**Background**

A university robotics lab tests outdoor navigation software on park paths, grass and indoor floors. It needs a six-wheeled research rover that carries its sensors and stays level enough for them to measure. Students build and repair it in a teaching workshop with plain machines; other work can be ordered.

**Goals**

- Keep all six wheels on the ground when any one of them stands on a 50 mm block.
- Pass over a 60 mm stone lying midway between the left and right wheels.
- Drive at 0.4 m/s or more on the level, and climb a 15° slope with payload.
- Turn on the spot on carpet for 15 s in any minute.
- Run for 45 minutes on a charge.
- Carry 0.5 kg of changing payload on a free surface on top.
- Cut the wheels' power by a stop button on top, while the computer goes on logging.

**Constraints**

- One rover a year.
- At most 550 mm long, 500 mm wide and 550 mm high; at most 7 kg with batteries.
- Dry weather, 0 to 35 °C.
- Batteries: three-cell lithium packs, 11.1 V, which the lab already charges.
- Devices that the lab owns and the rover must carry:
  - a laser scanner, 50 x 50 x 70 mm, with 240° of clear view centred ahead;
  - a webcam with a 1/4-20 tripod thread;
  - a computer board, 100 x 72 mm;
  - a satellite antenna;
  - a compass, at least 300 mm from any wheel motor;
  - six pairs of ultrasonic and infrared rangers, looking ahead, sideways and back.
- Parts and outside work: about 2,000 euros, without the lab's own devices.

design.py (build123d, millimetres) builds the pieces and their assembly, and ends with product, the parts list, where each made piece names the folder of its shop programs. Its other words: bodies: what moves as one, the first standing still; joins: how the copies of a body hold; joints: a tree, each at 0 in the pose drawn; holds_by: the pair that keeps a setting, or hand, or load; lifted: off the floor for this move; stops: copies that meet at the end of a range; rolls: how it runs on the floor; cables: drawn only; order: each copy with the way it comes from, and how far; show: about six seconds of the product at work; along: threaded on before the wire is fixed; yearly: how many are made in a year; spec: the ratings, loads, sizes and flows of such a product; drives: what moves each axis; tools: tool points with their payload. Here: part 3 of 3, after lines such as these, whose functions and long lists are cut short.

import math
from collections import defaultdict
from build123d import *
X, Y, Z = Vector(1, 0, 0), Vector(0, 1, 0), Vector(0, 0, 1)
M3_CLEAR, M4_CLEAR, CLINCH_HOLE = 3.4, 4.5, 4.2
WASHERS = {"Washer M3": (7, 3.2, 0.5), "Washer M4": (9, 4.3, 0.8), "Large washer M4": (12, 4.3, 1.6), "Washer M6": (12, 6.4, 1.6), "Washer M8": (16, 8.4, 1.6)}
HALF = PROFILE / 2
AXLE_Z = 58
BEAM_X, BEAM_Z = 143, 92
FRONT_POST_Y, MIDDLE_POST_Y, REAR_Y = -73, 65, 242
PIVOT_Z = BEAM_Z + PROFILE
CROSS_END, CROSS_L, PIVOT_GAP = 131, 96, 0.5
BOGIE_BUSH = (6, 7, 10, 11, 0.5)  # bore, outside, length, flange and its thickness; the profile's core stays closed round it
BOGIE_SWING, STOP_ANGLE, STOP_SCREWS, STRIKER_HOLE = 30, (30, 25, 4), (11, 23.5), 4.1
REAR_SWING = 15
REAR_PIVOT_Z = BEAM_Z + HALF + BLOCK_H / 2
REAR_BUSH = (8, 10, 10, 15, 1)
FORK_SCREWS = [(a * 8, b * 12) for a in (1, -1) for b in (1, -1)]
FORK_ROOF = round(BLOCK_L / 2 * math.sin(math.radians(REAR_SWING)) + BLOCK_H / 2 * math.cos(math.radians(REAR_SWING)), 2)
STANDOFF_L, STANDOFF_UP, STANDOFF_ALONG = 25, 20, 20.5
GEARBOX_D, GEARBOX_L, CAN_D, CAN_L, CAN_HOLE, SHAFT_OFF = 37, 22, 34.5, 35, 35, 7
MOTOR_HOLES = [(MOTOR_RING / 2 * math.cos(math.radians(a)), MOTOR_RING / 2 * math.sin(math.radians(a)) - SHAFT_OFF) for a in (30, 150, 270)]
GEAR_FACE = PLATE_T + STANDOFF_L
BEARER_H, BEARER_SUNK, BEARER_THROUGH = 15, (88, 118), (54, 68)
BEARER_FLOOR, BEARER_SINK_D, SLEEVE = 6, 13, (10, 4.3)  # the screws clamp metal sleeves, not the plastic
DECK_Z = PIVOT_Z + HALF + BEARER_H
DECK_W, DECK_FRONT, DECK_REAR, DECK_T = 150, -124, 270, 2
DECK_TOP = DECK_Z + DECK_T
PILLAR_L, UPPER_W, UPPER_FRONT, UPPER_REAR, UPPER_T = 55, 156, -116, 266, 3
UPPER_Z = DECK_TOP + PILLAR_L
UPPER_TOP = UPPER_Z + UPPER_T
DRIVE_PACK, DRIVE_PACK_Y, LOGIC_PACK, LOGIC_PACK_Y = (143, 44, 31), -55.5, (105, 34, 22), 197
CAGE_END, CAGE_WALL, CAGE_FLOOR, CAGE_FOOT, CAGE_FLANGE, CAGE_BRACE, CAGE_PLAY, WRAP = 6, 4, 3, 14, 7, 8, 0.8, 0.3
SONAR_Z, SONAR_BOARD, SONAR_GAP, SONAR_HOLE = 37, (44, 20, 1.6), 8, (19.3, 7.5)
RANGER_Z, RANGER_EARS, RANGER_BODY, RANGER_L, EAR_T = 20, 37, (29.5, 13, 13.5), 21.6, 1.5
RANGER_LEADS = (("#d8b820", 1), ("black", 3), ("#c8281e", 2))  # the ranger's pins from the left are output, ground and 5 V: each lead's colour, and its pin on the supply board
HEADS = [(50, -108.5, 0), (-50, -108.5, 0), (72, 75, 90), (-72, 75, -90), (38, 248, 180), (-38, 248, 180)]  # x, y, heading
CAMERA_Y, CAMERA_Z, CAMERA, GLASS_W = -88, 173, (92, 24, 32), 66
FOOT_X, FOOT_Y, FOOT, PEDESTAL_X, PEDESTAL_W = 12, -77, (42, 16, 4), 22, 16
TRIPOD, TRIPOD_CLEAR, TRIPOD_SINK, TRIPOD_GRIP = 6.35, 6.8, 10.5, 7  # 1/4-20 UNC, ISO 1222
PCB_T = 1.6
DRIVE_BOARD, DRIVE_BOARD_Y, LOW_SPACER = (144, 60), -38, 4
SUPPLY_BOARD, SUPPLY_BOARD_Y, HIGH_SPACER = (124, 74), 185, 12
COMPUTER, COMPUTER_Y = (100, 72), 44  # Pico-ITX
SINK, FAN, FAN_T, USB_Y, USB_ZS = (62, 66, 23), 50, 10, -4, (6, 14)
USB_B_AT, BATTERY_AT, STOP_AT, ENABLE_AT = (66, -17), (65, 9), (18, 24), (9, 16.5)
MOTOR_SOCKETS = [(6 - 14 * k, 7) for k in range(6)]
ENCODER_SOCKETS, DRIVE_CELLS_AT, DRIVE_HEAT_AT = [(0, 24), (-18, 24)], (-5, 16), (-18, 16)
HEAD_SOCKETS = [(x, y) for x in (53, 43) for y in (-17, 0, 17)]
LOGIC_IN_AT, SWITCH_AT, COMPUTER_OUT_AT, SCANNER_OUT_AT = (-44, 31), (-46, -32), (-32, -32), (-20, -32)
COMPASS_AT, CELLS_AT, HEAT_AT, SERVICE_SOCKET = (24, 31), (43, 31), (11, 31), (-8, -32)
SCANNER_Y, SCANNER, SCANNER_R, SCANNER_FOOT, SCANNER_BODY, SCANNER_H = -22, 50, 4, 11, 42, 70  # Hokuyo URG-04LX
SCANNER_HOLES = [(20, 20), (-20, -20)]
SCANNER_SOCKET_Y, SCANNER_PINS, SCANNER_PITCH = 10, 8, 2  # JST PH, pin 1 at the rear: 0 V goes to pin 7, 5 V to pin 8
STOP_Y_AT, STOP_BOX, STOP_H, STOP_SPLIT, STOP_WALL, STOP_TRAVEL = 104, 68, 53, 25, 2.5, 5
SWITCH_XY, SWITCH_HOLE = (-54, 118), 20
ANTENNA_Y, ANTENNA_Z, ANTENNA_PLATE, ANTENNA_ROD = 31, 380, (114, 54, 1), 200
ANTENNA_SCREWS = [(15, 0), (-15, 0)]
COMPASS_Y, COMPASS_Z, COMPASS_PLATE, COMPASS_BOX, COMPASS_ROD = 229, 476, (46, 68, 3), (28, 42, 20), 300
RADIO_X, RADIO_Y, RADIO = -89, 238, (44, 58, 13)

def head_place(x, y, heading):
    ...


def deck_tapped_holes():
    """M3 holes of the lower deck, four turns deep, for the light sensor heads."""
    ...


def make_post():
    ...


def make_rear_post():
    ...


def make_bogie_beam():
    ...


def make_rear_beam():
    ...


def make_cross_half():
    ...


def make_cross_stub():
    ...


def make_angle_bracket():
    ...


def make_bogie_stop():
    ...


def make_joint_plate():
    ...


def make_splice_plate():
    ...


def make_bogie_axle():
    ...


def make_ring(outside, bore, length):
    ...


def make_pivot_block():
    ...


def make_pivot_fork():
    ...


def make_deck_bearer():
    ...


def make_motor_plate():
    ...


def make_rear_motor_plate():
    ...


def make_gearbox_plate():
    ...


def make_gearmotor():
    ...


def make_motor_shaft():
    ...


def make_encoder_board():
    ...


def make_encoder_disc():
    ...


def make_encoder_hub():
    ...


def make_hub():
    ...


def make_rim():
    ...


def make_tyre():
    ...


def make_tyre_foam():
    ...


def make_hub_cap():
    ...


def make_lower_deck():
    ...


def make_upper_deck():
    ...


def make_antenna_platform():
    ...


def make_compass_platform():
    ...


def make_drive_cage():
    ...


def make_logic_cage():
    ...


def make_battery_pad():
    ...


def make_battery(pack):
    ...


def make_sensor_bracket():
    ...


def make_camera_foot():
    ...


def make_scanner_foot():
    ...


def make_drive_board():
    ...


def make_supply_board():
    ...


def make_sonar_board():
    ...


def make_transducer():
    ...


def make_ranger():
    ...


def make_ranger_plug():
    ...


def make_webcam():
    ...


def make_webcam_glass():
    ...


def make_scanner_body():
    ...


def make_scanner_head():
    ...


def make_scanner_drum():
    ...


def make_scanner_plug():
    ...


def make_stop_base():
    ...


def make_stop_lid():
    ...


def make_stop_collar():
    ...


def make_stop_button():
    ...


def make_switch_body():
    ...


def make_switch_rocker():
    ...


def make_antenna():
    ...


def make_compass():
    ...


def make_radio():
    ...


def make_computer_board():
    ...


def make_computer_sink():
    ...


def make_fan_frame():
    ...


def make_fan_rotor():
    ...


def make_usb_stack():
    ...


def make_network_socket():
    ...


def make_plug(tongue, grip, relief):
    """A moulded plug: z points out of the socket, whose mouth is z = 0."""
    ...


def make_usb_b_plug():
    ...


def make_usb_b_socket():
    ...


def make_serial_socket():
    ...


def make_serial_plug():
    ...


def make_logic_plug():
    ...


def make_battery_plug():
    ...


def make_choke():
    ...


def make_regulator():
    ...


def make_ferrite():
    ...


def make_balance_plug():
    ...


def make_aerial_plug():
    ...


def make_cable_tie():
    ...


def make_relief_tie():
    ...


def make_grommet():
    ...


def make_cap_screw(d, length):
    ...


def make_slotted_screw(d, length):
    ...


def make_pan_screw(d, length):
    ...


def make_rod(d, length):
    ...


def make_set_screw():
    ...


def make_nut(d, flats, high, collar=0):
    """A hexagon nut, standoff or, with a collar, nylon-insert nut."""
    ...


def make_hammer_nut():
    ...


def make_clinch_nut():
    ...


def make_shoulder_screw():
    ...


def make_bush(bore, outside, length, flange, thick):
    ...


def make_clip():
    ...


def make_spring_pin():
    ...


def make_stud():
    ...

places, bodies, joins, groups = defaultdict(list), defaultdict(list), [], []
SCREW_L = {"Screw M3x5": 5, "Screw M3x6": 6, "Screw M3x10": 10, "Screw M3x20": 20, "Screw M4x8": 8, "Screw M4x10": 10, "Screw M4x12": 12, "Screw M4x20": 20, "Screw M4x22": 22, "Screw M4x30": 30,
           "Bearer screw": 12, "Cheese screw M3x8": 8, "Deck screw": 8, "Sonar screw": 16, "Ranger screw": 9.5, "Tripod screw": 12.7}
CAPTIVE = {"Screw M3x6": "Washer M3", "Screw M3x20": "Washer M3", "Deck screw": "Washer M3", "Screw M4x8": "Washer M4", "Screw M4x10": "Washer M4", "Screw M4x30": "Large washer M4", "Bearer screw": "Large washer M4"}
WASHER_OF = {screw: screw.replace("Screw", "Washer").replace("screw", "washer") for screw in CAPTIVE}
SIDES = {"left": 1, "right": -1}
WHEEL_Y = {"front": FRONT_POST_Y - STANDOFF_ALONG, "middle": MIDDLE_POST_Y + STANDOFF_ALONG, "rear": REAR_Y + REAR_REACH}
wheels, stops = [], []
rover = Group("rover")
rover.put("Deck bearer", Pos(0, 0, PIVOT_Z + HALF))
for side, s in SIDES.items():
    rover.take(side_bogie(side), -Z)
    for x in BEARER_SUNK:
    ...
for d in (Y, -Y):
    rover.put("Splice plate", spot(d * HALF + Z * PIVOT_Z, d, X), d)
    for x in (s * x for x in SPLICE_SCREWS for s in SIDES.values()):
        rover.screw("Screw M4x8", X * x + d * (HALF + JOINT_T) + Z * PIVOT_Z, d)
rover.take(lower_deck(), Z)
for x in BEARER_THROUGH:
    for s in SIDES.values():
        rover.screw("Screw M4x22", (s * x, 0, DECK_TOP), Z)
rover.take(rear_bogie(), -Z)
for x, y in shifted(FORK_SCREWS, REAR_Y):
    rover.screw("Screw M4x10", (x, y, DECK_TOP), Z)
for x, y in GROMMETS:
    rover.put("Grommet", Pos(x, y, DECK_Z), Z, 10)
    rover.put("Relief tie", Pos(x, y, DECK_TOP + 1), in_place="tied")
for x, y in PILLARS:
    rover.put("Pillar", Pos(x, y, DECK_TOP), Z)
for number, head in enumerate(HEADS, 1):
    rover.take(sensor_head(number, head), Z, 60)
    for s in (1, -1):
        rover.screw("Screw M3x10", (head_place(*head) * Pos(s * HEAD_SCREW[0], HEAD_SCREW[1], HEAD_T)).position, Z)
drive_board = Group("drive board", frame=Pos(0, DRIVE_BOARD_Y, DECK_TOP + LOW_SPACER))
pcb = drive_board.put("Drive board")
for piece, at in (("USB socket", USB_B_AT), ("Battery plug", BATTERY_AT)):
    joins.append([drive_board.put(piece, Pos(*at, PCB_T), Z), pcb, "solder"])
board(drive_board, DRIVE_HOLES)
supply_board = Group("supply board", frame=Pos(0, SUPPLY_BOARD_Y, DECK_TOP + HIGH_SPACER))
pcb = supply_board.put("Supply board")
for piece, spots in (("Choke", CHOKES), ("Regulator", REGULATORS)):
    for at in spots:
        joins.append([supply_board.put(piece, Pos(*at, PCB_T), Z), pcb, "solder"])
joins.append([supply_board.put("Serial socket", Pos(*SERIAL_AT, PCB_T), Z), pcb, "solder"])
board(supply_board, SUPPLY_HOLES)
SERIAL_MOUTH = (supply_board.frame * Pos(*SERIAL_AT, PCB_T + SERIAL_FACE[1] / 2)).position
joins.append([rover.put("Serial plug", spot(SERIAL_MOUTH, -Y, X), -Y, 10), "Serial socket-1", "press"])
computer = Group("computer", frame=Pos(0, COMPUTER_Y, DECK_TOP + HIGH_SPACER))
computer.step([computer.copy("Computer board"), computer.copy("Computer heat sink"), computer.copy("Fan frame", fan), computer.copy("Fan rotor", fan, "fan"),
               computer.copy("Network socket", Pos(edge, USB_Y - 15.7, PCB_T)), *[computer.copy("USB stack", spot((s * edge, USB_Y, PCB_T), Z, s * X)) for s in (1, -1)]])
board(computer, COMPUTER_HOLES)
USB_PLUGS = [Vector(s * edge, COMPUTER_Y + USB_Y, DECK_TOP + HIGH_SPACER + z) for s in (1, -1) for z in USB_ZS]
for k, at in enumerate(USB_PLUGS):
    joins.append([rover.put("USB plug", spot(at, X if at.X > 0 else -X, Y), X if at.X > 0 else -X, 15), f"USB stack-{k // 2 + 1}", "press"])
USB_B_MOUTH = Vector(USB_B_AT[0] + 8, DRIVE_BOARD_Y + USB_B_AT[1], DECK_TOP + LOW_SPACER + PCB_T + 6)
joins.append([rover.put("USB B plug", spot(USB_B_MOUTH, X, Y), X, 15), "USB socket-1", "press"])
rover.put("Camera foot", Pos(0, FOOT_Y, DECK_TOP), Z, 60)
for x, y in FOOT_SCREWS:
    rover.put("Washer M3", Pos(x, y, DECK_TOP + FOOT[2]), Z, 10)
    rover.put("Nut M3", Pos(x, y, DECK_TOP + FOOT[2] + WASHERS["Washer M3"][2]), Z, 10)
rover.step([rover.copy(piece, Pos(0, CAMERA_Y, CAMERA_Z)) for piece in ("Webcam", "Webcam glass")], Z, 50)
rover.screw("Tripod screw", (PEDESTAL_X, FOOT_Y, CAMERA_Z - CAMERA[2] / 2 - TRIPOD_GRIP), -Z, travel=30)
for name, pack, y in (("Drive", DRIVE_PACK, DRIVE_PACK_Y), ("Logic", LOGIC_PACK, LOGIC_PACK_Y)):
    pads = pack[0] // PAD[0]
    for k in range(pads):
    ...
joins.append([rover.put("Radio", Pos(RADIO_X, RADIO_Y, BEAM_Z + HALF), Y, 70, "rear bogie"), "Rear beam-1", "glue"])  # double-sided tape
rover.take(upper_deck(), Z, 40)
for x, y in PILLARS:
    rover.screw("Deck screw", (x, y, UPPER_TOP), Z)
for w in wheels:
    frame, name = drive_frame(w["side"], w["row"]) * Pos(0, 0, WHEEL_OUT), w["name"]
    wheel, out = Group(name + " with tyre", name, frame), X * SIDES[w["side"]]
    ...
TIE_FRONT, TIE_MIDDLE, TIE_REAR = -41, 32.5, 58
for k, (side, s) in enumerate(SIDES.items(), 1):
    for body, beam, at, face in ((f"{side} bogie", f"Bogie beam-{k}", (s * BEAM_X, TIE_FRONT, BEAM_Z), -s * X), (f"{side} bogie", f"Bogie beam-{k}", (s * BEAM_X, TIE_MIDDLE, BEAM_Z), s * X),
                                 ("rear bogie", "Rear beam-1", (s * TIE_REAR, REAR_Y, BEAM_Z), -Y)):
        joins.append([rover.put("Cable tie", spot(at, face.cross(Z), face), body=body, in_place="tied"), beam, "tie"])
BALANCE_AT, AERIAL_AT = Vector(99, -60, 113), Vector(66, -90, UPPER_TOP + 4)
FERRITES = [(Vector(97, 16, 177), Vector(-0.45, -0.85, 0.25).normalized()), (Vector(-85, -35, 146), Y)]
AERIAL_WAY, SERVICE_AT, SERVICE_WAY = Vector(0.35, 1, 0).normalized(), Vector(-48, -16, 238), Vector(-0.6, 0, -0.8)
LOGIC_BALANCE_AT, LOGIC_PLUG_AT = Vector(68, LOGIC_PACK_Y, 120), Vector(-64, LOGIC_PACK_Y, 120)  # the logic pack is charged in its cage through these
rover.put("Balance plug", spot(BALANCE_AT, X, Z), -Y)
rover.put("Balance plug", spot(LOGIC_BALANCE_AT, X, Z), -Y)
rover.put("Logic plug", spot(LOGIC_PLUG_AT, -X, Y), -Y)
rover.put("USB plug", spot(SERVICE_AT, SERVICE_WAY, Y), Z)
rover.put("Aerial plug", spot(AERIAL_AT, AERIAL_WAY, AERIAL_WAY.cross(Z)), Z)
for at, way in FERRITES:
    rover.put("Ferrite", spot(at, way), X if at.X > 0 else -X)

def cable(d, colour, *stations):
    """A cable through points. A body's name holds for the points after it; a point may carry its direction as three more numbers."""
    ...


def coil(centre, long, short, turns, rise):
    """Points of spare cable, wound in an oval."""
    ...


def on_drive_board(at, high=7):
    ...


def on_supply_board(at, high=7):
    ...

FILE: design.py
def harness():
    runs, tail = [], BEAM_X + HALF + GEAR_FACE - GEARBOX_L - CAN_L
    for k, (side, s) in enumerate(SIDES.items()):
        def side_of(*points):
            return [p if isinstance(p, str) else (s * p[0], p[1], p[2], *([s * p[3], *p[4:]] if p[3:] else [])) for p in points]

        bogie, tags = f"{side} bogie", AXLE_Z + 12
        front, middle, rear = WHEEL_Y["front"] - SHAFT_OFF, WHEEL_Y["middle"] + SHAFT_OFF, WHEEL_Y["rear"] + SHAFT_OFF
        runs.append(cable(5, "#8d9096", *side_of(bogie, (tail - 3, front, tags + 2, 0, 0.5, 1), (124, -84, 88), (129, -60, 93), (130.2, TIE_FRONT, BEAM_Z, -0.1, 1, 0), (119, -23, 98), "frame", (98, -20, 112), (62, -18.5, 122, -1, 0, 0.15),
                                                 (40, -16, DECK_TOP, 0, 0, 1), (38, -18, 158)), (s * 22, -26, 175), on_drive_board(MOTOR_SOCKETS[k])))
        over = [(30, 0, 168), (-10, -8, 180)] if s > 0 else [(-56, -8, 170)]
        for colour, v, start in (("#c8281e", -1, [(tail - 3, middle, tags + 1, 0, -0.4, 1)]), ("black", 1, [(tail - 3, middle, AXLE_Z - 13, 0, -1, 0), (tail - 3, middle - 15, AXLE_Z - 2), (tail - 3, middle - 12, tags + 6)])):
            socket = (MOTOR_SOCKETS[2 + 2 * k][0] + 1.25 * v, MOTOR_SOCKETS[2 + 2 * k][1])
            runs.append(cable(1.8, colour, *side_of(bogie, *start, (120 + v, 76, 94), (118 + v, 48, 108), "frame", (98, 27 + v, 116), (74, 22.5, 122 - v), (62 + v, 22.8, DECK_TOP, 0, 0, 1), (62 + v, 22.5, DECK_TOP + 5), (61 + v, 12, 152), (55 + v, 1, 158)),
                              *[(x, y, z + v) for x, y, z in over], on_drive_board(socket)))
        for body, y in ((bogie, front), ("rear bogie", rear)):  # the grey cable's second core, across the motor's tail
            runs.append(cable(1.6, "#f0f0ec", *side_of(body, (tail - 3, y, tags + 2, -0.6, 0, -1), (tail - 7.5, y + 2, AXLE_Z), (tail - 3, y, AXLE_Z - 12, 0.6, 0, -1))))
        for n, colour in enumerate(("#12838a", "#f0f0ec", "#1f3f9a", "#d8cc70")):
            up, (x, y) = 1.4 * n - 2.1, ((60.1, 24.4), (61.3, 25.4), (62.7, 25.4), (63.9, 24.4))[n]
            socket = (ENCODER_SOCKETS[k][0] + 3 - 2 * n, ENCODER_SOCKETS[k][1])
            runs.append(cable(1.3, colour, *side_of(bogie, (tail - 5, middle + up, AXLE_Z + 10, 0, 0, 1), (128, 88 + up, 88), (150, 82 + up, 95), (157, 62, 96 + up), (154.5, TIE_MIDDLE, BEAM_Z + up, 0, -1, 0), (156, 14 + up, 93), (157.5, 18, 106 - up),
                                                    (151, 33 + up, 117), (133, 33 + up, 120), "frame", (100, 30 + up, 122), (75, y + 1, 125), (x, y, DECK_TOP, 0, 0, 1), (x, y - 0.3, DECK_TOP + 5), (x - 2, 16, 152 + n), (57, 3, 160 + up), (34, 2, 166 + up)), on_drive_board(socket, 6)))
        runs.append(cable(5, "#8d9096", *side_of("rear bogie", (tail - 3, rear, tags + 2, -0.3, -1, 0.3), (113, 255, 74), (100, 231, 76), (78, 229, 90), (TIE_REAR, REAR_Y - HALF - 2.7, BEAM_Z, -1, 0, 0), (40, 218, 92), "frame", (38, 185, 96), (40, 140, 108),
                                                 (40, 122, DECK_TOP, 0, 0, 1), (39, 107, 153), (38, 72, 145, 0, -1, 0), (38, 20, 145, 0, -1, 0), (42, -2, 156)), *([(10, -4, 176), (-22, -16, 182)] if s > 0 else [(-54, -14, 176)]), on_drive_board(MOTOR_SOCKETS[3 + 2 * k])))

    pack_end, logic_end, plug = DRIVE_PACK[0] / 2 - WRAP, LOGIC_PACK[0] / 2 - WRAP, Vector(BATTERY_AT[0] + 26, DRIVE_BOARD_Y + BATTERY_AT[1], DECK_TOP + LOW_SPACER + PCB_T + 4.2)
    for colour, v in (("black", 3.6), ("#c8281e", -3.6)):
        runs.append(cable(4, colour, (pack_end, -55 + v, 124, 1, 0, -0.3), (90, -48 + v, 120), (107, -34 + v, 131), (104, plug.Y + v, 145), (plug.X, plug.Y + v, plug.Z, -1, 0, 0)))
        x, y, z = LOGIC_PLUG_AT + Y * math.copysign(2.5, v)
        runs.append(cable(2.6, colour, (-logic_end, y, z, -1, 0, 0), (x, y, z, -1, 0, 0)))
        runs.append(cable(2.6, colour, (x - 20, y, z, -1, 0, 0), (-97, y - 1, 131), (-91, y + 3, 158), (-76, y + 12, 172), (-56, 216, 177 + v / 2), on_supply_board((LOGIC_IN_AT[0] - v / 2, LOGIC_IN_AT[1]), 11)))
        runs.append(cable(1.8, colour, (SWITCH_XY[0] - 4, SWITCH_XY[1] + v, UPPER_TOP - 22, 0, 0, -1), (-56, 130 + v, 165), (-48 + v / 2, 144, 173), on_supply_board((SWITCH_AT[0] + v / 2, SWITCH_AT[1]), 11)))
        runs.append(cable(1.4, colour, (SWITCH_XY[0] + 4, SWITCH_XY[1] + v, UPPER_TOP - 22, 0, 0, -1), (-45, 104 + v, 166), (-38 + v / 4, 78, 172), (-37 + v / 4, 14, 173), (-14, -6 + v / 4, 173), on_drive_board((ENABLE_AT[0] + v / 3, ENABLE_AT[1]))))
        runs.append(cable(1.8, colour, (-20 + v / 2, COMPUTER_Y + 34.5, 160.6, 0, 0, 1), (-22 + v / 2, 92, 174), (-29 + v / 2, 136, 176), on_supply_board((COMPUTER_OUT_AT[0] - math.copysign(4, v), COMPUTER_OUT_AT[1]), 11)))
    for n in range(4):
        runs.append(cable(1.5, "#c8281e", (pack_end, -63, 113 + 1.6 * n, 1, 0, 0), (*(BALANCE_AT + Z * (2.5 * n - 3.75)), 1, 0, 0)))
        runs.append(cable(1.5, "#c8281e", (logic_end, LOGIC_PACK_Y, 118 + 1.6 * n, 1, 0, 0), (*(LOGIC_BALANCE_AT + Z * (2.5 * n - 3.75)), 1, 0, 0)))
    for n, colour in enumerate(("#1f3f9a", "#d8b820", "#c8281e")):  # each pack's three cell taps, to its own board
        tap = X * 12 + Z * (3.75 - 2.5 * n)
        runs.append(cable(1.2, colour, (*(BALANCE_AT + tap), 1, 0, -0.2), (120, -50, 111 - 1.3 * n), (120 + 1.3 * n, -27, 121), (119 + 1.3 * n, -13, 139 + n), (104, -7, 149 + 1.3 * n), (62, -9, 156 + 1.3 * n), (32, -8, 163 + 1.3 * n), (4 + n, -16, 167 + n),
                          on_drive_board((DRIVE_CELLS_AT[0] + 2.5 - 2.5 * n, DRIVE_CELLS_AT[1]))))
        runs.append(cable(1.2, colour, (*(LOGIC_BALANCE_AT + tap), 1, 0, 0), (89 + 1.3 * n, 198, 131), (84 + 1.3 * n, 204, 158), (62, 213, 173 + 1.3 * n), on_supply_board((CELLS_AT[0] + 2 - 2 * n, CELLS_AT[1]), 6)))
    # The packs' thermistors, by two cores each
    runs.append(cable(1.6, "black", (-30, DRIVE_PACK_Y + DRIVE_PACK[1] / 2, 122, 0, 1, 0), (-33, -21, 123), (-35, -16, DECK_Z - 4, 0, 0, 1), (-35, -16, 150, 0, 0, 1), (-27, -19, 162), on_drive_board(DRIVE_HEAT_AT)))
    runs.append(cable(1.6, "black", (logic_end, LOGIC_PACK_Y - 7, 124, 1, 0, 0), (68, 189, 126), (81, 191, 136), (77, 198, 162), (52, 205, 177), (22, 212, 174), on_supply_board(HEAT_AT)))
    runs.append(cable(3, "black", (0, STOP_Y_AT, UPPER_TOP + STOP_H - STOP_WALL - 18, 0, 0, -1), (0, STOP_Y_AT, UPPER_Z, 0, 0, -1), (14, 92, 183), (36, 70, 183), (36, 14, 183), (26, -4, 176), on_drive_board(STOP_AT)))
    runs.append(cable(3, "#8d9096", (15, COMPUTER_Y + 34.5, 160.6, 0, 0, 1), (9, 81, 174), (-1, 87, 175), (2, 94, 165), (*(SERIAL_MOUTH - Y * 38), 0, 1, 0)))
    runs.append(cable(1.4, "#c8281e", (FAN / 2, 34, 181, 1, 0, 0), (32.5, 33, 177), (32.3, 32, 165), (32.3, 30, 153, 0, 0, -1)))

    ends = [at + X * math.copysign(42, at.X) for at in USB_PLUGS]
    runs.append(cable(4.5, "#3f9ad0", (*(USB_B_MOUTH + X * 32), 1, 0, -0.15), (128, -50, 146), (148, -45, 165), (139, -45, 184), (108, -45, 192), (72, -48, 190), (20, -54, 190.5), (-26, -42, 190), (-62, -10, 176), (-92, 14, 154), (-111, 29, 153), (*ends[2], 1, 0, 0)))
    (left, along), (right, _) = FERRITES
    runs.append(cable(3.6, "black", (*ends[1], 1, 0, 0), (104, 35, 169), (*(left - along * 16), *along), (*(left + along * 16), *along), (70, -30, 185), (44, -48, 181), (30, CAMERA_Y + CAMERA[1], 178, 0, -1, 0)))
    hank = coil((-108, -12, 200), Vector(52, 4, 6), Vector(0, 9, -2), 3, Vector(-1.5, 2.4, 1.8))
    # The programming lead, with its adapter in the loose plug, lies in a hank until it is needed.
    runs.append(cable(3.8, "black", *[(*(SERVICE_AT + SERVICE_WAY * along), *SERVICE_WAY) for along in (4, 42)], (-104, -19, 194), (-140, -10, 188), (-156, -18, 194), (-122, -26, 203), (-74, -22, 207), *hank, (-86, 10, 203), (-87, 24, 189), (-68, 36, 178), (-46, 56, 176), (-42, 96, 179), (-20, 138, 179), on_supply_board(SERVICE_SOCKET)))
    runs.append(cable(1.2, "#a8622c", *[(-104, y, z) for y, z in ((-41, 227), (-33, 218), (-25, 212), (-25.5, 201), (-12, 195), (7, 198), (5, 209), (-12, 211), (-24, 213), (-19, 217), (-9, 216))]))  # twist tie round the hank
    spare = coil((-92, 108, 130), Vector(0, -30, 0), Vector(-7, 0, -9), 2, Vector(-3, 0, 2.4))
    runs.append(cable(3.8, "black", (*ends[0], 1, 0, 0), (122, 30, 152), (128, -6, 141), (112, -36, 134), (90, -22, 139), (76, -3, 152), (50, -2, 172), (-50, -2, 184), (-64, -34, 170), (-74, -63, 156), (*(right - Y * 16), 0, 1, 0), (*(right + Y * 16), 0, 1, 0),
                      (-86, 8, 143), (-86, 44, 141), *spare[6:], (-100, 100, 146), (-94, 160, 130), "rear bogie", (RADIO_X - 6, RADIO_Y - RADIO[1] / 2, BEAM_Z + HALF + RADIO[2] / 2, 0, 1, 0)))
    scanner = UPPER_TOP + SCANNER_FOOT + 7
    runs.append(cable(3.6, "#f0f0ec", (-SCANNER / 2 - 24, SCANNER_Y - 11, scanner, -1, 0, 0), (-90, -31, 203), (-118, -25, 182), *coil((-134, -6, 160), Vector(0, -15, 0), Vector(4, 0, -14), 2.5, Vector(-3.5, 2, 0)), (-128, 32, 172), (*ends[3], 1, 0, 0)))
    for colour, v, pin in (("#c8281e", -0.8, 8), ("#f0f0ec", 0.8, 7)):
        pin_y = SCANNER_Y + SCANNER_SOCKET_Y + SCANNER_PITCH * ((SCANNER_PINS + 1) / 2 - pin)
        runs.append(cable(1.4, colour, (-SCANNER / 2 - 3, pin_y, scanner, -1, 0, 0), (-62, -22 + v, 210), (-84, -42 + v, 192), (-80, -58 + v, 166), (-62, -40, 176 + v), (-54, 10, 180 + v), (-52, 76, 180 + v), (-32, 110, 182 + v), (-22, 142, 174 + v),
                          on_supply_board((SCANNER_OUT_AT[0] + v, SCANNER_OUT_AT[1]))))

    # The antenna's lead is wound round its mast; its plug lies free on the deck, for a receiver that is carried as payload.
    wound = [(x + math.copysign(r, x) * u, ANTENNA_Y + y + math.copysign(r, y) * v, ANTENNA_Z - 4.5 - 3 * (n // 2) - 0.3 * k) for n in range(6) for r in [9 + 3 * (n % 2)]
             for k, (x, y, u, v) in enumerate(((45, 20, 1, 0), (45, 20, 0, 1), (-45, 20, 0, 1), (-45, 20, 1, 0), (-45, -20, 1, 0), (-45, -20, 0, 1), (45, -20, 0, 1), (45, -20, 1, 0)))]
    runs.append(cable(2.8, "black", (0, ANTENNA_Y + 25, ANTENNA_Z + 5, 0, 1, 0), (16, 70, 384), (56, 68, 380), (70, 40, 377), (58, 30, 375), *wound, (38, 4, 360), (12, 9, 345), (-4, 8, 290), (-6, 9, 240), (6, 9, 206), (40, 3, 199.5), (76, -30, 199.5),
                      (*(AERIAL_AT + AERIAL_WAY * 14), *-AERIAL_WAY)))
    for n in range(3):
        x, y = -3.4 - 0.8 * n, 254 + 2.3 * n
        runs.append(cable(2.4, "black", (2.4 * n - 10, COMPASS_Y + COMPASS_BOX[1] / 2, COMPASS_Z + 12, 0, 1, 0), (2.4 * n - 10, 266, 478), (x - 2, y + 3, 450), (x, y, 400), (x, y - 3, 250), (x - 4, y - 8, 224), (-40, y - 4, 211), (-72, y - 2, 205), (-84, y - 5, 191), (-76 - n, y - 18, 182),
                          (-50, 222, 184 + 2 * n), (8, 218, 180), on_supply_board((COMPASS_AT[0] - 2.5 + 2.5 * n, COMPASS_AT[1]))))

    runs.append(cable(1.6, "black", (-5, 250, 228), (40, 254, 219), (83, 256, 209)))  # tail of the tie on the rear mast

    ways = [[(56, -62, 178), (56, 10, 184), (54, 110, 180)], [(-34, -86, 151), (-23, -85, 143.5), (-14, -82, 147), (-10, -72, 153), (-11, -59, 156), (-22, -44, 180), (-52, 10, 185), (-50, 84, 185), (10, 140, 186)], [(50, 100, 172)], [(-42, 96, 170), (10, 130, 172)], [(44, 220, 174)], [(-22, 222, 181), (24, 210, 182)]]
    for head, way, socket in zip(HEADS, ways, (HEAD_SOCKETS[k] for k in (0, 3, 1, 4, 2, 5))):
        def local(*points):
            return [tuple((head_place(*head) * Pos(p)).position) for p in points]

        for n, (colour, pin) in enumerate(RANGER_LEADS):
            lead = [(x + 1.3 * n, y, z) for x, y, z in way]
            runs.append(cable(1.2, colour, *local((2 * n - 2, -5.2, RANGER_Z - 14), (2 + n, -7 - n, 1.5 + 0.8 * n), (12, -5, 5 + 1.3 * n), (13, 2, 8 + 1.3 * n), (10, 11, 14 + n), (6 + 1.3 * n, 16, 28)), *lead, on_supply_board((socket[0], socket[1] + 2.5 * (pin - 3)))))
        runs.append(cable(2.2, "#8d9096", *local((0, -2, SONAR_Z - 7), (0, 8, SONAR_Z - 6.5)), *[(x - 2, y, z) for x, y, z in way], on_supply_board((socket[0], socket[1] + 3.7))))
    return runs


def bought(name, finish, grams=None, material=None, **more):
    return {"bought": name, "finish": finish, **({"grams": grams} if grams else {}), **({"material": material} if material else {}), **more}


def made(folder, material, finish, **more):
    return {"folder": folder, "material": material, "finish": finish, **more}


def thread(d, pitch, start, end, male=False):
    return {"male": male, "d": d, "pitch": pitch, "from": list(start), "to": list(end)}


def with_washer(screw, head, d, finish, grams):
    """Both pieces of a screw that is sold with its washer captive."""
    length, (outside, bore, thick) = SCREW_L[screw], WASHERS[CAPTIVE[screw]]
    name = f"{head} screw M{d} x {length} with captive washer {outside} x {thick}"
    return {screw: bought(name, finish, grams, "steel", threads=[thread(d, {3: 0.5, 4: 0.7}[d], (0, 0, -thick), (0, 0, -length), True)]),
            WASHER_OF[screw]: bought(name, "zinc steel", round(math.pi / 4 * (outside**2 - bore**2) * thick * 0.00785, 1), "steel")}


if __name__ == "__main__":
    def copies(piece, shape):
        return [place * shape for place in places[piece]]

    gearmotor, shaft, sonar, transducer = make_gearmotor(), make_motor_shaft(), make_sonar_board(), make_transducer()
    assembly = Compound(children=[
        *copies("Lower deck", make_lower_deck()),  # Lower deck
        *copies("Deck bearer", make_deck_bearer()),  # Deck bearer
        *copies("Cross half", make_cross_half()),  # Cross half
        *copies("Cross stub", make_cross_stub()),  # Cross stub
        *copies("Bogie beam", make_bogie_beam()),  # Bogie beam
        *copies("Rear beam", make_rear_beam()),  # Rear beam
        *copies("Post", make_post()),  # Post
        *copies("Rear post", make_rear_post()),  # Rear post
        *copies("Angle bracket", make_angle_bracket()),  # Angle bracket
        *copies("Bogie stop", make_bogie_stop()),  # Bogie stop
        *copies("Joint plate", make_joint_plate()),  # Joint plate
        *copies("Splice plate", make_splice_plate()),  # Splice plate
        *copies("Bogie axle", make_bogie_axle()),  # Bogie axle
        *copies("Pivot block", make_pivot_block()),  # Pivot block
        *copies("Pivot fork", make_pivot_fork()),  # Pivot fork
        *copies("Motor plate", make_motor_plate()),  # Motor plate
        *copies("Rear motor plate", make_rear_motor_plate()),  # Rear motor plate
        *copies("Gearbox plate", make_gearbox_plate()),  # Gearbox plate
        *copies("Hub", make_hub()),  # Hub
        *copies("Rim", make_rim()),  # Rim
        *copies("Hub cap", make_hub_cap()),  # Hub cap
        *copies("Drive cage", make_drive_cage()),  # Drive cage
        *copies("Logic cage", make_logic_cage()),  # Logic cage
        *copies("Battery pad", make_battery_pad()),  # Battery pad
        *copies("Sensor bracket", make_sensor_bracket()),  # Sensor bracket
        *copies("Camera foot", make_camera_foot()),  # Camera foot
        *copies("Scanner foot", make_scanner_foot()),  # Scanner foot
        *copies("Upper deck", make_upper_deck()),  # Upper deck
        *copies("Antenna platform", make_antenna_platform()),  # Antenna platform
        *copies("Compass platform", make_compass_platform()),  # Compass platform
        *copies("Drive board", make_drive_board()),  # Drive board
        *copies("Supply board", make_supply_board()),  # Supply board
        *copies("Tyre", make_tyre()),  # Tyre
        *copies("Tyre foam", make_tyre_foam()),  # Tyre foam
        *copies("Motor", gearmotor),  # Motor
        *copies("Motor shaft", shaft),  # Motor shaft
        *copies("Encoder motor", gearmotor),  # Encoder motor
        *copies("Encoder motor shaft", shaft),  # Encoder motor shaft
        *copies("Encoder board", make_encoder_board()),  # Encoder board
        *copies("Encoder disc", make_encoder_disc()),  # Encoder disc
        *copies("Encoder hub", make_encoder_hub()),  # Encoder hub
        *copies("Bogie bush", make_bush(*BOGIE_BUSH)),  # Bogie bush
        *copies("Rear bush", make_bush(*REAR_BUSH)),  # Rear bush
        *copies("Drive battery", make_battery(DRIVE_PACK)),  # Drive battery
        *copies("Logic battery", make_battery(LOGIC_PACK)),  # Logic battery
        *copies("Front sonar board", sonar),  # Front sonar board
        *copies("Front sonar transducer", transducer),  # Front sonar transducer
        *copies("Sonar board", sonar),  # Sonar board
        *copies("Sonar transducer", transducer),  # Sonar transducer
        *copies("Infrared ranger", make_ranger()),  # Infrared ranger
        *copies("Ranger plug", make_ranger_plug()),  # Ranger plug
        *copies("Webcam", make_webcam()),  # Webcam
        *copies("Webcam glass", make_webcam_glass()),  # Webcam glass
        *copies("Scanner body", make_scanner_body()),  # Scanner body
        *copies("Scanner head", make_scanner_head()),  # Scanner head
        *copies("Scanner drum", make_scanner_drum()),  # Scanner drum
        *copies("Stop base", make_stop_base()),  # Stop base
        *copies("Stop lid", make_stop_lid()),  # Stop lid
        *copies("Stop collar", make_stop_collar()),  # Stop collar
        *copies("Stop button", make_stop_button()),  # Stop button
        *copies("Switch body", make_switch_body()),  # Switch body
        *copies("Switch rocker", make_switch_rocker()),  # Switch rocker
        *copies("Antenna", make_antenna()),  # Antenna
        *copies("Compass", make_compass()),  # Compass
        *copies("Radio", make_radio()),  # Radio
        *copies("Computer board", make_computer_board()),  # Computer board
        *copies("Computer heat sink", make_computer_sink()),  # Computer heat sink
        *copies("Fan frame", make_fan_frame()),  # Fan frame
        *copies("Fan rotor", make_fan_rotor()),  # Fan rotor
        *copies("Network socket", make_network_socket()),  # Network socket
        *copies("USB stack", make_usb_stack()),  # USB stack
        *copies("USB plug", make_plug((12.14, 4.6, 9), (15, 7.5, 32), 10)),  # USB plug
        *copies("USB B plug", make_usb_b_plug()),  # USB B plug
        *copies("Mini USB plug", make_plug((7.04, 3.2, 6), (10, 7, 16), 8)),  # Mini USB plug
        *copies("Scanner plug", make_scanner_plug()),  # Scanner plug
        *copies("USB socket", make_usb_b_socket()),  # USB socket
        *copies("Battery plug", make_battery_plug()),  # Battery plug
        *copies("Logic plug", make_logic_plug()),  # Logic plug
        *copies("Serial socket", make_serial_socket()),  # Serial socket
        *copies("Serial plug", make_serial_plug()),  # Serial plug
        *copies("Choke", make_choke()),  # Choke
        *copies("Regulator", make_regulator()),  # Regulator
        *copies("Balance plug", make_balance_plug()),  # Balance plug
        *copies("Aerial plug", make_aerial_plug()),  # Aerial plug
        *copies("Ferrite", make_ferrite()),  # Ferrite
        *copies("Cable tie", make_cable_tie()),  # Cable tie
        *copies("Relief tie", make_relief_tie()),  # Relief tie
        *copies("Grommet", make_grommet()),  # Grommet

        *copies("Standoff", make_nut(4, 7, STANDOFF_L)),  # Standoff
        *copies("Pillar", make_nut(3, 5.5, PILLAR_L)),  # Pillar
        *copies("Low standoff", make_ring(CLINCH_HOLE, 3, DECK_T + LOW_SPACER)),  # Low standoff
        *copies("High standoff", make_ring(CLINCH_HOLE, 3, DECK_T + HIGH_SPACER)),  # High standoff
        *copies("Clinch nut", make_clinch_nut()),  # Clinch nut
        *copies("Clinch stud", make_stud()),  # Clinch stud
        *copies("Short sleeve", make_ring(*SLEEVE, BEARER_FLOOR)),  # Short sleeve
        *copies("Long sleeve", make_ring(*SLEEVE, BEARER_H)),  # Long sleeve
        *copies("Sonar spacer", make_ring(7, 2.7, SONAR_GAP)),  # Sonar spacer
        *copies("Hammer nut", make_hammer_nut()),  # Hammer nut
        *copies("Shoulder screw", make_shoulder_screw()),  # Shoulder screw
        *copies("Spring pin", make_spring_pin()),  # Spring pin
        *copies("E-clip", make_clip()),  # E-clip
        *copies("Screw M3x5", make_cap_screw(3, 5)),  # Screw M3x5
        *copies("Screw M3x6", make_cap_screw(3, 6)),  # Screw M3x6
        *copies("Screw M3x10", make_cap_screw(3, 10)),  # Screw M3x10
        *copies("Screw M3x20", make_cap_screw(3, 20)),  # Screw M3x20
        *copies("Screw M4x8", make_cap_screw(4, 8)),  # Screw M4x8
        *copies("Screw M4x10", make_cap_screw(4, 10)),  # Screw M4x10
        *copies("Screw M4x12", make_cap_screw(4, 12)),  # Screw M4x12
        *copies("Screw M4x20", make_cap_screw(4, 20)),  # Screw M4x20
        *copies("Screw M4x22", make_cap_screw(4, 22)),  # Screw M4x22
        *copies("Screw M4x30", make_cap_screw(4, 30)),  # Screw M4x30
        *copies("Cheese screw M3x8", make_slotted_screw(3, 8)),  # Cheese screw M3x8
        *copies("Deck screw", make_slotted_screw(3, 8)),  # Deck screw
        *copies("Bearer screw", make_cap_screw(4, 12)),  # Bearer screw
        *copies("Sonar screw", make_slotted_screw(2.5, 16)),  # Sonar screw
        *copies("Ranger screw", make_pan_screw(2.9, 9.5)),  # Ranger screw
        *copies("Tripod screw", make_cap_screw(TRIPOD, 12.7)),  # Tripod screw
        *copies("Set screw", make_set_screw()),  # Set screw
        *copies("Rod M3", make_rod(3, ANTENNA_ROD)),  # Rod M3
        *copies("Rod M4", make_rod(4, COMPASS_ROD)),  # Rod M4
        *copies("Nut M3", make_nut(3, 5.5, 2.4)),  # Nut M3
        *copies("Nut M4", make_nut(4, 7, 3.2)),  # Nut M4
        *copies("Locknut M4", make_nut(4, 7, 3.2, 1.8)),  # Locknut M4
        *copies("Locknut M6", make_nut(6, 10, 5.2, 1.8)),  # Locknut M6
        *copies("Locknut M8", make_nut(8, 13, 6.8, 2.4)),  # Locknut M8
        *copies("Washer M3", make_ring(*WASHERS["Washer M3"])),  # Washer M3
        *copies("Washer M4", make_ring(*WASHERS["Washer M4"])),  # Washer M4
        *copies("Washer M6", make_ring(*WASHERS["Washer M6"])),  # Washer M6
        *copies("Washer M8", make_ring(*WASHERS["Washer M8"])),  # Washer M8
        *copies("Washer M3x6", make_ring(*WASHERS["Washer M3"])),  # Washer M3x6
        *copies("Washer M3x20", make_ring(*WASHERS["Washer M3"])),  # Washer M3x20
        *copies("Deck washer", make_ring(*WASHERS["Washer M3"])),  # Deck washer
        *copies("Washer M4x8", make_ring(*WASHERS["Washer M4"])),  # Washer M4x8
        *copies("Washer M4x10", make_ring(*WASHERS["Washer M4"])),  # Washer M4x10
        *copies("Washer M4x30", make_ring(*WASHERS["Large washer M4"])),  # Washer M4x30
        *copies("Bearer washer", make_ring(*WASHERS["Large washer M4"])),  # Bearer washer
    ])

PROFILE_ALLOY, PLATE_ALLOY, BAR_ALLOY, WHITE = "aluminium 6063-T6", "aluminium 5052-H32", "aluminium 6061-T6", "white plastic"
MOTOR, ENCODER_MOTOR = "gear motor 37 mm, 12 V, 100 rpm, 0.35 N m, 2 A stalled", "gear motor 37 mm, 12 V, 100 rpm, 0.35 N m, 2 A stalled, encoder"
MOTOR_THREADS = [thread(3, 0.5, (x, y, 0), (x, y, -4)) for x, y in MOTOR_HOLES]
LIDAR, STATION, ROCKER = "laser scanner Hokuyo URG-04LX with its brushless mirror motor, 5 V 2.5 W", "stop button in its box, Harmony XALK178 with a second contact block, 2 NC, 3 A", "round rocker switch, hole 20, two poles, on-off, 10 A, for panels to 3 mm"
PC, C910, GP2 = "Pico-ITX computer with heat sink and fan motor, 5 V 12 W", "USB webcam 1080p with tripod bush, 5 V", "infrared ranger Sharp GP2Y0A02, 5 V"
BUSH_PLASTIC = "filled pa6 with solid lubricant"
SRF08, SRF05, WHEEL_TYRE = "ultrasonic ranger SRF08, 5 V", "ultrasonic ranger SRF05, 5 V", "studded 1/8 buggy tyre 116 x 41 with foam insert"

product = {
    "name": "Six-wheeled research rover",
    "yearly": 1,
    "pieces": {
        "Lower deck": made("lower_deck", PLATE_ALLOY, "aluminium", threads=[thread(3, 0.5, (x, y, 0), (x, y, DECK_T)) for x, y in deck_tapped_holes()]),
        "Deck bearer": made("deck_bearer", "PETG", WHITE),
        "Cross half": made("cross_half", PROFILE_ALLOY, "aluminium"),
        "Cross stub": made("cross_stub", PROFILE_ALLOY, "aluminium"),
        "Bogie beam": made("bogie_beam", PROFILE_ALLOY, "aluminium"),
        "Rear beam": made("rear_beam", PROFILE_ALLOY, "aluminium"),
        "Post": made("post", PROFILE_ALLOY, "aluminium"),
        "Rear post": made("rear_post", PROFILE_ALLOY, "aluminium"),
        "Angle bracket": made("angle_bracket", PROFILE_ALLOY, "aluminium"),
        "Bogie stop": made("bogie_stop", PROFILE_ALLOY, "aluminium"),
        "Joint plate": made("joint_plate", PLATE_ALLOY, "aluminium"),
        "Splice plate": made("splice_plate", PLATE_ALLOY, "aluminium"),
        "Bogie axle": made("bogie_axle", "alloy steel 42CrMo4", "blackened steel"),
        "Pivot block": made("pivot_block", BAR_ALLOY, "aluminium"),
        "Pivot fork": made("pivot_fork", BAR_ALLOY, "aluminium", threads=[thread(4, 0.7, (x, y, DECK_Z - REAR_PIVOT_Z), (x, y, FORK_ROOF)) for x, y in FORK_SCREWS]),
        "Motor plate": made("motor_plate", PLATE_ALLOY, "aluminium"),
        "Rear motor plate": made("rear_motor_plate", PLATE_ALLOY, "aluminium"),
        "Gearbox plate": made("gearbox_plate", PLATE_ALLOY, "aluminium"),
        "Hub": made("hub", BAR_ALLOY, "aluminium"),
        "Rim": made("rim", "PA12", WHITE),
        "Hub cap": made("hub_cap", "PA12", WHITE),
        "Drive cage": made("drive_cage", "PETG", WHITE),
        "Logic cage": made("logic_cage", "PETG", WHITE),
        "Battery pad": made("battery_pad", "foam", "black foam"),
        "Sensor bracket": made("sensor_bracket", "PETG", WHITE),
        "Camera foot": made("camera_foot", "PETG", WHITE),
        "Scanner foot": made("scanner_foot", "PETG", WHITE),
        "Upper deck": made("upper_deck", "acrylic", "clear"),
        "Antenna platform": made("antenna_platform", "galvanised steel DX51D", "zinc steel"),
        "Compass platform": made("compass_platform", "acrylic", "clear"),
        "Drive board": made("drive_board", "FR4", "green plastic"),
        "Supply board": made("supply_board", "FR4", "#a89a4a plastic"),
        "Tyre": bought(WHEEL_TYRE, "black rubber", 62, "rubber"),
        "Tyre foam": bought(WHEEL_TYRE, "grey foam", 8, "foam"),
        "Motor": bought(MOTOR, "zinc steel", 165, "steel", threads=MOTOR_THREADS),
        "Motor shaft": bought(MOTOR, "steel", 7, "steel"),
        "Encoder motor": bought(ENCODER_MOTOR, "zinc steel", 165, "steel", threads=MOTOR_THREADS),
        "Encoder motor shaft": bought(ENCODER_MOTOR, "steel", 7, "steel"),
        "Encoder board": bought(ENCODER_MOTOR, "green plastic", 2, "FR4"),
        "Encoder disc": bought(ENCODER_MOTOR, "black plastic", 2.5, "ferrite"),
        "Encoder hub": bought(ENCODER_MOTOR, "brass", 3.5, "brass"),
        "Bogie bush": bought("flanged plain bush 6 x 7 x 10, flange 11, plastic, iglidur GFM-0607-10", "dark grey plastic", 0.2, BUSH_PLASTIC),
        "Rear bush": bought("flanged plain bush 8 x 10 x 10, flange 15, plastic", "dark grey plastic", 0.6, BUSH_PLASTIC),
        "Drive battery": bought("lithium polymer pack 3S, 11.1 V, 5 Ah, with its own protection circuit for cell voltage, current and heat, 15 A, balance lead and a taped-on thermistor", "black plastic", 420, "lithium cells"),
        "Logic battery": bought("lithium polymer pack 3S, 11.1 V, 2.2 Ah, with its own protection circuit for cell voltage, current and heat, 6 A, balance lead and a taped-on thermistor", "#1f3fb0 plastic", 185, "lithium cells"),
        "Front sonar board": bought(SRF08, "#b8963c plastic", 5, "FR4"),
        "Front sonar transducer": bought(SRF08, "aluminium", 3, "aluminium", inside="#8a8d96 paint"),
        "Sonar board": bought(SRF05, "#a82330 plastic", 5, "FR4"),
        "Sonar transducer": bought(SRF05, "aluminium", 3, "aluminium", inside="#8a8d96 paint"),
        "Infrared ranger": bought(GP2, "black plastic", 4.5, "ABS"),
        "Ranger plug": bought(GP2, WHITE, 0.5, "PA6"),
        "Webcam": bought(C910, "black plastic", 80, "ABS", threads=[thread(TRIPOD, 1.27, (PEDESTAL_X, FOOT_Y - CAMERA_Y, -CAMERA[2] / 2), (PEDESTAL_X, FOOT_Y - CAMERA_Y, 7 - CAMERA[2] / 2))]),
        "Webcam glass": bought(C910, "#1c2233 plastic", 5, "PC"),
        "Scanner body": bought(LIDAR, "#b4b7bf plastic", 115, "PC", threads=[thread(3, 0.5, (x, y, 0), (x, y, 7)) for x, y in SCANNER_HOLES]),
        "Scanner head": bought(LIDAR, "black plastic", 25, "PC"),
        "Scanner drum": bought(LIDAR, "chrome", 20, "PC"),
        "Stop base": bought(STATION, "#b4b9c4 plastic", 60, "ABS"),
        "Stop lid": bought(STATION, "#e2c020 plastic", 40, "ABS"),
        "Stop collar": bought(STATION, "black plastic", 34, "PA6"),
        "Stop button": bought(STATION, "#d8303a plastic", 14, "PA6"),
        "Switch body": bought(ROCKER, "black plastic", 4, "PA6"),
        "Switch rocker": bought(ROCKER, "black plastic", 1.6, "PC"),
        "Antenna": bought("GPS patch antenna, screw-mounted", "dark grey plastic", 40, "ABS with brass bushes", threads=[thread(3, 0.5, (x, y, 0), (x, y, 6)) for x, y in ANTENNA_SCREWS]),
        "Compass": bought("compass module in its case, 5 V", "black plastic", 20, "ABS"),
        "Radio": bought("USB radio modem, 5 V", "black plastic", 30, "ABS"),
        "Computer board": bought(PC, "#1d4a32 plastic", 70, "FR4"),
        "Computer heat sink": bought(PC, "black paint", 120, "aluminium"),
        "Fan frame": bought(PC, "black plastic", 14, "PBT"),
        "Fan rotor": bought(PC, "dark grey plastic", 9, "PBT"),
        "Network socket": bought(PC, "steel", 5, "steel"),
        "USB stack": bought(PC, "steel", 5, "steel"),
        "USB plug": bought("USB A plug, moulded on its cable", "dark grey plastic", 7, "PVC"),
        "USB B plug": bought("USB B plug with bare shield, on its cable", "steel", 6, "steel"),
        "Mini USB plug": bought("mini USB plug, moulded on its cable", WHITE, 3, "PVC"),
        "Scanner plug": bought("JST PH plug, 8 pins, 2 A", WHITE, 1, "PA6"),
        "USB socket": bought("USB B socket for a board", "steel", 4, "steel"),
        "Battery plug": bought("XT60 plug in its board socket, 30 A", "#c8281e plastic", 9, "PA6"),
        "Logic plug": bought("XT30 plug and socket in the lead, 15 A", "#e2c020 plastic", 3, "PA6"),
        "Serial socket": bought("DE-9 socket for a board, right-angled", "steel", 9, "steel"),
        "Serial plug": bought("DE-9 plug in its hood, on its cable", "#8d9096 plastic", 14, "ABS"),
        "Choke": bought("toroidal choke 22 uH 6 A", "#c88a1c paint", 22, "copper"),
        "Regulator": bought("step-down regulator LM22678TJ-5.0, 5 A, with its solder-in heat sink", "aluminium", 9, "aluminium"),
        "Balance plug": bought("JST XH balance plug and socket, 4 pins, with a 10k resistor on each of three pins", WHITE, 1, "PA6"),
        "Aerial plug": bought("SMA plug", "brass", 3, "brass"),
        "Ferrite": bought("ferrite bead, moulded on its cable", "black plastic", 8, "ferrite"),
        "Cable tie": bought("cable tie 2.5 x 160, nylon, 80 N", "black plastic", 0.4, "PA6", flexible=True),
        "Relief tie": bought("cable tie 2.5 x 100, nylon, 80 N", "black plastic", 0.2, "PA6", flexible=True),
        "Grommet": bought("oval rubber grommet for a 16 x 10 cut-out, bore 13 x 7, 2 mm panel", "black rubber", 0.4, "rubber"),
        "Standoff": bought("hexagon standoff M4 x 25, female-female, 7 across flats, aluminium", "aluminium", 2.2, "aluminium", threads=[thread(4, 0.7, (0, 0, z), (0, 0, STANDOFF_L / 2)) for z in (0, STANDOFF_L)]),
        "Pillar": bought("hexagon standoff M3 x 55, female-female, 5.5 across flats, aluminium", "aluminium", 3.5, "aluminium", threads=[thread(3, 0.5, (0, 0, 0), (0, 0, 10)), thread(3, 0.5, (0, 0, PILLAR_L), (0, 0, PILLAR_L - 10))]),
        "Low standoff": bought("STANDOFF M3x6", "zinc steel"),
        "High standoff": bought("STANDOFF M3x14", "zinc steel"),
        "Clinch nut": bought("CLINCH M3", "zinc steel"),
        "Clinch stud": bought("STUD M3x10", "zinc steel"),
        "Short sleeve": bought("aluminium round spacer M4 x 6, plain, outside 10", "aluminium", 1, "aluminium"),
        "Long sleeve": bought("aluminium round spacer M4 x 15, plain, outside 10", "aluminium", 2.6, "aluminium"),
        "Sonar spacer": bought("round spacer M2.5 x 8, bore 2.7, outside 7, nylon", "black plastic", 0.3, "PA6"),
        "Hammer nut": bought("slot nut with spring ball for profile 20, slot 6, M4, steel", "zinc steel", 2, "mild steel", threads=[thread(4, 0.7, (0, 0, 1.3), (0, 0, -3.1))]),
        "Shoulder screw": bought("shoulder screw 8 x 40, M6, ISO 7379, 12.9", "blackened steel", 23, "alloy steel 12.9", threads=[thread(6, 1, (0, 0, -2.6), (0, 0, -11), True)]),
        "Spring pin": bought("slotted spring pin ISO 8752 2 x 30, heavy duty, 2.82 kN", "blackened steel", 0.45, "spring steel", flexible=True),
        "E-clip": bought("DIN6799 5", "blackened steel", flexible=True),
        "Screw M3x5": bought("ISO4762 M3x5", "blackened steel"),
        "Screw M3x10": bought("ISO4762 M3x10", "zinc steel"),
        "Screw M4x12": bought("ISO4762 M4x12", "zinc steel"),
        "Screw M4x20": bought("ISO4762 M4x20", "blackened steel"),
        "Screw M4x22": bought("ISO4762 M4x22", "blackened steel"),
        "Cheese screw M3x8": bought("slotted cheese head screw M3 x 8, ISO 1207", "zinc steel", 0.7, "steel", threads=[thread(3, 0.5, (0, 0, 0), (0, 0, -8), True)]),
        **with_washer("Screw M3x6", "socket head", 3, "zinc steel", 0.7),
        **with_washer("Screw M3x20", "socket head", 3, "zinc steel", 1.4),
        **with_washer("Screw M4x8", "socket head", 4, "blackened steel", 1.7),
        **with_washer("Screw M4x10", "socket head", 4, "blackened steel", 1.9),
        **with_washer("Screw M4x30", "socket head", 4, "zinc steel", 3.6),
        **with_washer("Bearer screw", "socket head", 4, "zinc steel", 2),
        **with_washer("Deck screw", "slotted cheese head", 3, "zinc steel", 0.7),
        "Sonar screw": bought("slotted thread-forming screw 2.5 x 16", "zinc steel", 0.7, "steel", threads=[thread(2.5, -1.1, (0, 0, 0), (0, 0, -16), True)]),
        "Ranger screw": bought("TAPPING 2.9x9.5", "blackened steel"),
        "Tripod screw": bought("socket head screw 1/4-20 UNC x 1/2", "blackened steel", 5, "steel", threads=[thread(TRIPOD, 1.27, (0, 0, 0), (0, 0, -12.7), True)]),
        "Set screw": bought("ISO4026 M4x5", "blackened steel"),
        "Rod M3": bought("ROD M3x200", "zinc steel"),
        "Rod M4": bought("ROD M4x300", "brass"),
        "Nut M3": bought("ISO4032 M3", "zinc steel"),
        "Nut M4": bought("ISO4032 M4", "brass"),
        "Locknut M4": bought("ISO10511 M4", "zinc steel"),
        "Locknut M6": bought("ISO7040 M6", "zinc steel"),
        "Locknut M8": bought("ISO7040 M8", "zinc steel"),
        "Washer M3": bought("ISO7089 M3", "zinc steel"),
        "Washer M4": bought("ISO7089 M4", "zinc steel"),
        "Washer M6": bought("ISO7089 M6", "zinc steel"),
        "Washer M8": bought("ISO7089 M8", "zinc steel"),
    },
    "bodies": {"frame": bodies["frame"], **bodies},
    "joins": joins,
    "joints": [
        *[{"name": f"{side} bogie", "type": "hinge", "on": "frame", "moves": f"{side} bogie", "at": [s * CROSS_END, 0, PIVOT_Z], "axis": [1, 0, 0], "range": [-BOGIE_SWING, BOGIE_SWING], "holds_by": "load", "lifted": True} for side, s in SIDES.items()],
        {"name": "rear bogie", "type": "hinge", "on": "frame", "moves": "rear bogie", "at": [0, REAR_Y, REAR_PIVOT_Z], "axis": [0, 1, 0], "range": [-REAR_SWING, REAR_SWING], "holds_by": "load", "lifted": True},
        *[{"name": w["name"], "type": "hinge", "on": w["on"], "moves": w["name"], "at": [SIDES[w["side"]] * (BEAM_X + HALF + GEAR_FACE), WHEEL_Y[w["row"]], AXLE_Z], "axis": [1, 0, 0]} for w in wheels],
        {"name": "scanner mirror", "type": "hinge", "on": "frame", "moves": "scanner mirror", "at": [0, SCANNER_Y, UPPER_TOP + SCANNER_FOOT + SCANNER_BODY], "axis": [0, 0, 1]},
        {"name": "fan", "type": "hinge", "on": "frame", "moves": "fan", "at": [0, COMPUTER_Y, DECK_TOP + HIGH_SPACER + PCB_T + SINK[2]], "axis": [0, 0, 1]},
        {"name": "stop button", "type": "slide", "on": "frame", "moves": "stop button", "at": [0, STOP_Y_AT, UPPER_TOP + STOP_H], "axis": [0, 0, -1], "range": [0, STOP_TRAVEL], "holds_by": ["Stop button-1", "Stop collar-1"]},
        {"name": "main switch", "type": "hinge", "on": "frame", "moves": "main switch", "at": [*SWITCH_XY, UPPER_TOP], "axis": [-1, 0, 0], "range": [0, 20], "holds_by": ["Switch rocker-1", "Switch body-1"]},
    ],
    "stops": stops,
    "drives": [
        *[{"joint": w["name"], "by": [w["motor"], w["shaft"]], "rated": 0.35, "peak": 0.8, "speed": 550, "brake": False} for w in wheels],  # on the pack's 11.1 V, at the drivers' limit of 1.5 A
        {"joint": "scanner mirror", "by": ["Scanner body-1", "Scanner drum-1"], "rated": 0.002, "peak": 0.005, "speed": 3600},
        {"joint": "fan", "by": ["Fan frame-1", "Fan rotor-1"], "rated": 0.001, "peak": 0.002, "speed": 30000},
    ],
    "rolls": {"along": [0, -1, 0], "wheels": [[w["name"], w["tyre"]] for w in wheels]},
    "tools": [{"on": "Upper deck-1", "at": [0, 165, UPPER_TOP], "payload_kg": 0.5}],
    # Drive rail: 3S 5 Ah pack, 11.1 V, 9 A with all six motors at their limit; XT60, 10 A fuse and a 16 A relay on the drive board.
    #   Each motor has a DRV8870 bridge with its own dead time and a limit of 1.5 A, and a JST XH socket (3 A). The controller reads each shunt, and cuts a motor whose rms current over the last minute passes 0.65 A.
    #   Two-core grey cables reach the front and rear motors, a red and a black wire each middle motor.
    # Control branch: a 1 A fuse on the drive board, then the main switch's second pole. It feeds that board's 5 V (controller, and two encoders by four wires each),
    #   the relay's coil through the stop button's first closed contact, and through its second the 47 ohms that precharge the drive rail, with a diode in series: without it the live rail would feed this branch, and hold the relay in, with the main switch off. The button's cable has four cores.
    #   The stop button drops the relay and cuts the precharge, so the motor bridges lose their supply. The controller lives on, checks that the relay's contact has opened, and closes it again only on a new command by the blue USB cable.
    # Logic rail: 3S 2.2 Ah pack, 11.1 V, 2 A; XT30, a 4 A fuse on the supply board, then the main switch's first pole.
    #   5 V 5 A converter, 3.2 A drawn: the computer and its fan, and through its USB sockets the webcam and the radio.
    #   5 V 5 A converter, 1.1 A drawn: the scanner (red lead; data by the white USB cable), the six sensor heads and the compass, which the supply board reads and reports by its serial lead.
    #   Each head's socket has the infrared ranger's output on pin 1, 5 V on 2, ground on 3 and the sonar's signals on 4 and 5; the sonar's grey cable has four cores, and shares pins 2 and 3.
    # Protection of the packs: each has its own circuit under its sleeve, which works without firmware. Before that acts, each board reads its own pack's thermistor and three cell taps, through 10k at the balance plug and with no ground wire.
    #   It warns the computer at 3.5 V a cell, and cuts its rail at 3.3 V or 60 C. The USB cable's is the only ground between the two rails.
    # Leads end in keyed JST plugs, which are not drawn apart from their sockets on the boards
    "cables": harness(),
    "order": [*groups, *rover.steps],
    "show": [
        {"move": {"roll": 150, "scanner mirror": 720, "fan": 1440}, "seconds": 1},
        {"move": {"roll": 230, "left bogie": -18, "right bogie": 14, "rear bogie": 8, "scanner mirror": 1440, "fan": 2880}, "seconds": 1},
        {"move": {"roll": 340, "left bogie": 18, "right bogie": -14, "rear bogie": -8, "scanner mirror": 2520, "fan": 5040}, "seconds": 1.5},
        {"move": {"roll": 420, "left bogie": 0, "right bogie": 0, "rear bogie": 0, "scanner mirror": 3240, "fan": 6480}, "seconds": 1},
        {"move": {"roll": 0, "scanner mirror": 4320, "fan": 8640}, "seconds": 1.5},
        {"move": {"stop button": STOP_TRAVEL}, "seconds": 0.5},
    ],
    "spec": {"grams": 5900, "size": [450, 487, 499], "volts": 11.1, "mates": [["Webcam-1", "1/4-20"]]},
}
